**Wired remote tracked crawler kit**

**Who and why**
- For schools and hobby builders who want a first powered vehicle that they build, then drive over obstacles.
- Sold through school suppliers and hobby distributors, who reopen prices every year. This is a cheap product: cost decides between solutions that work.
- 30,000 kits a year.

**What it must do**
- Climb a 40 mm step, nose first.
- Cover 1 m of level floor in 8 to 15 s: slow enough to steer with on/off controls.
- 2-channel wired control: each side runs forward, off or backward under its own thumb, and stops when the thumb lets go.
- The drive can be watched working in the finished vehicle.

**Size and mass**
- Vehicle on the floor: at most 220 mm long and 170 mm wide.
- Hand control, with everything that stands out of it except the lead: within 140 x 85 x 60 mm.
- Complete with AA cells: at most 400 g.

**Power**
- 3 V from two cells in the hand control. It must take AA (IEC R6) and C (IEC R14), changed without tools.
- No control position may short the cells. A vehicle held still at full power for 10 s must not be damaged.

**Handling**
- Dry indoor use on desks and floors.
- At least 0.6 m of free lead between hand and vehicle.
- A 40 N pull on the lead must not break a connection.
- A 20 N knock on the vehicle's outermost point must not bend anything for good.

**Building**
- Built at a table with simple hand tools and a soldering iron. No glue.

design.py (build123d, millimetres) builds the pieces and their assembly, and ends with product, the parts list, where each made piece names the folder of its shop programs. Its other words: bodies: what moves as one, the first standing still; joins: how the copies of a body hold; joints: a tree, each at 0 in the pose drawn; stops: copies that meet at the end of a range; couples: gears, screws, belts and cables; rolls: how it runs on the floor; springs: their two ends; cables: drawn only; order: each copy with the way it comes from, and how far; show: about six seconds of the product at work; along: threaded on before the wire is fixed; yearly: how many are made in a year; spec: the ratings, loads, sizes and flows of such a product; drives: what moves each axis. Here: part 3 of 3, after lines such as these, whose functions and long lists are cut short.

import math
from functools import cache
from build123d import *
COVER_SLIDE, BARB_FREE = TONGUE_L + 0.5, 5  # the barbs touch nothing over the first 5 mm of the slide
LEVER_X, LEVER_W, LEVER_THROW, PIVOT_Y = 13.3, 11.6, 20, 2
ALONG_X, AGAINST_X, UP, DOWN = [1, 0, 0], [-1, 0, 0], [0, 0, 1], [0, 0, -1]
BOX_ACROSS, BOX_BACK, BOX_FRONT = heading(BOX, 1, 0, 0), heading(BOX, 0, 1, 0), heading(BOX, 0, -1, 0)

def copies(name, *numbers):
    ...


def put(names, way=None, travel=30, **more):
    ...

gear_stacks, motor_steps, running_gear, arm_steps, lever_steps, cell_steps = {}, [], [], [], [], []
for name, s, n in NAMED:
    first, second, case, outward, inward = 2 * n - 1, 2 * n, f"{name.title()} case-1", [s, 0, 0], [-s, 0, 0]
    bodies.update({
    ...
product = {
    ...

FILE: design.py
    "order": [
        put("Deck-1"),
        {"group": "gearbox", "steps": [
            *gear_stacks["left"],
            {"group": "wall", "steps": [put("Centre wall-1"), put("Eyelet-1", ALONG_X, 20), put("Eyelet-3", AGAINST_X, 20)]},
            put("@wall", AGAINST_X), put(copies("Case screw", 1, 2, 3), ALONG_X, 70),
            {"group": "right train", "steps": gear_stacks["right"]},
            put("@right train", AGAINST_X), put(copies("Case screw", 4, 5, 6), AGAINST_X, 70),
            *motor_steps]},
        put("@gearbox", DOWN), put(copies("Gearbox screw", 1, 2), DOWN),
        put("Stay-1", DOWN), put(copies("Stay screw", 1, 2), DOWN), put("Rear axle-1", ALONG_X, 140),
        *running_gear,
        *arm_steps,
        {"group": "control box", "steps": [
            put("Head shell-1"),
            {"group": "levers", "steps": [put("Pivot pin-1"), *lever_steps]},
            put("@levers", BOX_BACK, 45),
            {"group": "back", "steps": [
                put("Rear shell-1"), put([*copies("Cell terminal", 1, 2), "Cell bridge-1"], BOX_FRONT),
                {"group": "switch", "steps": [put("Switch plate-1"), put("Fuse-1", [-v for v in BOX_ACROSS], 10), put("Fuse-2", BOX_ACROSS, 10)]},
                put("@switch", BOX_FRONT, 35)]},
            put("@back", BOX_BACK, 35), put(copies("Box screw", 1, 2), BOX_BACK),
            *cell_steps,
            put("Battery cover-1", path=[[0, 0, -COVER_SLIDE], [30 * v for v in BOX_FRONT]])]},
        put("@control box", UP, 60),
    ],
    "show": [
        {"move": {"left lever": -LEVER_THROW, "right lever": -LEVER_THROW}, "seconds": 0.4},
        {"move": {"roll": 19, "right arm": -60}, "seconds": 0.5},
        {"move": {"roll": 40}, "seconds": 0.5},
        {"move": {"left lever": LEVER_THROW, "right lever": LEVER_THROW}, "seconds": 0.4},
        {"move": {"roll": -17, "left arm": 180, "right arm": 120}, "seconds": 1.3},
        {"move": {"roll": -57}, "seconds": 0.9},
        {"move": {"left lever": -LEVER_THROW, "right lever": -LEVER_THROW}, "seconds": 0.4},
        {"move": {"roll": 0, "left arm": 0, "right arm": -60}, "seconds": 1.3},
        {"move": {"left lever": 0, "right lever": 0}, "seconds": 0.4},
    ],
    "spec": {"grams": 320, "volts": 3},
}
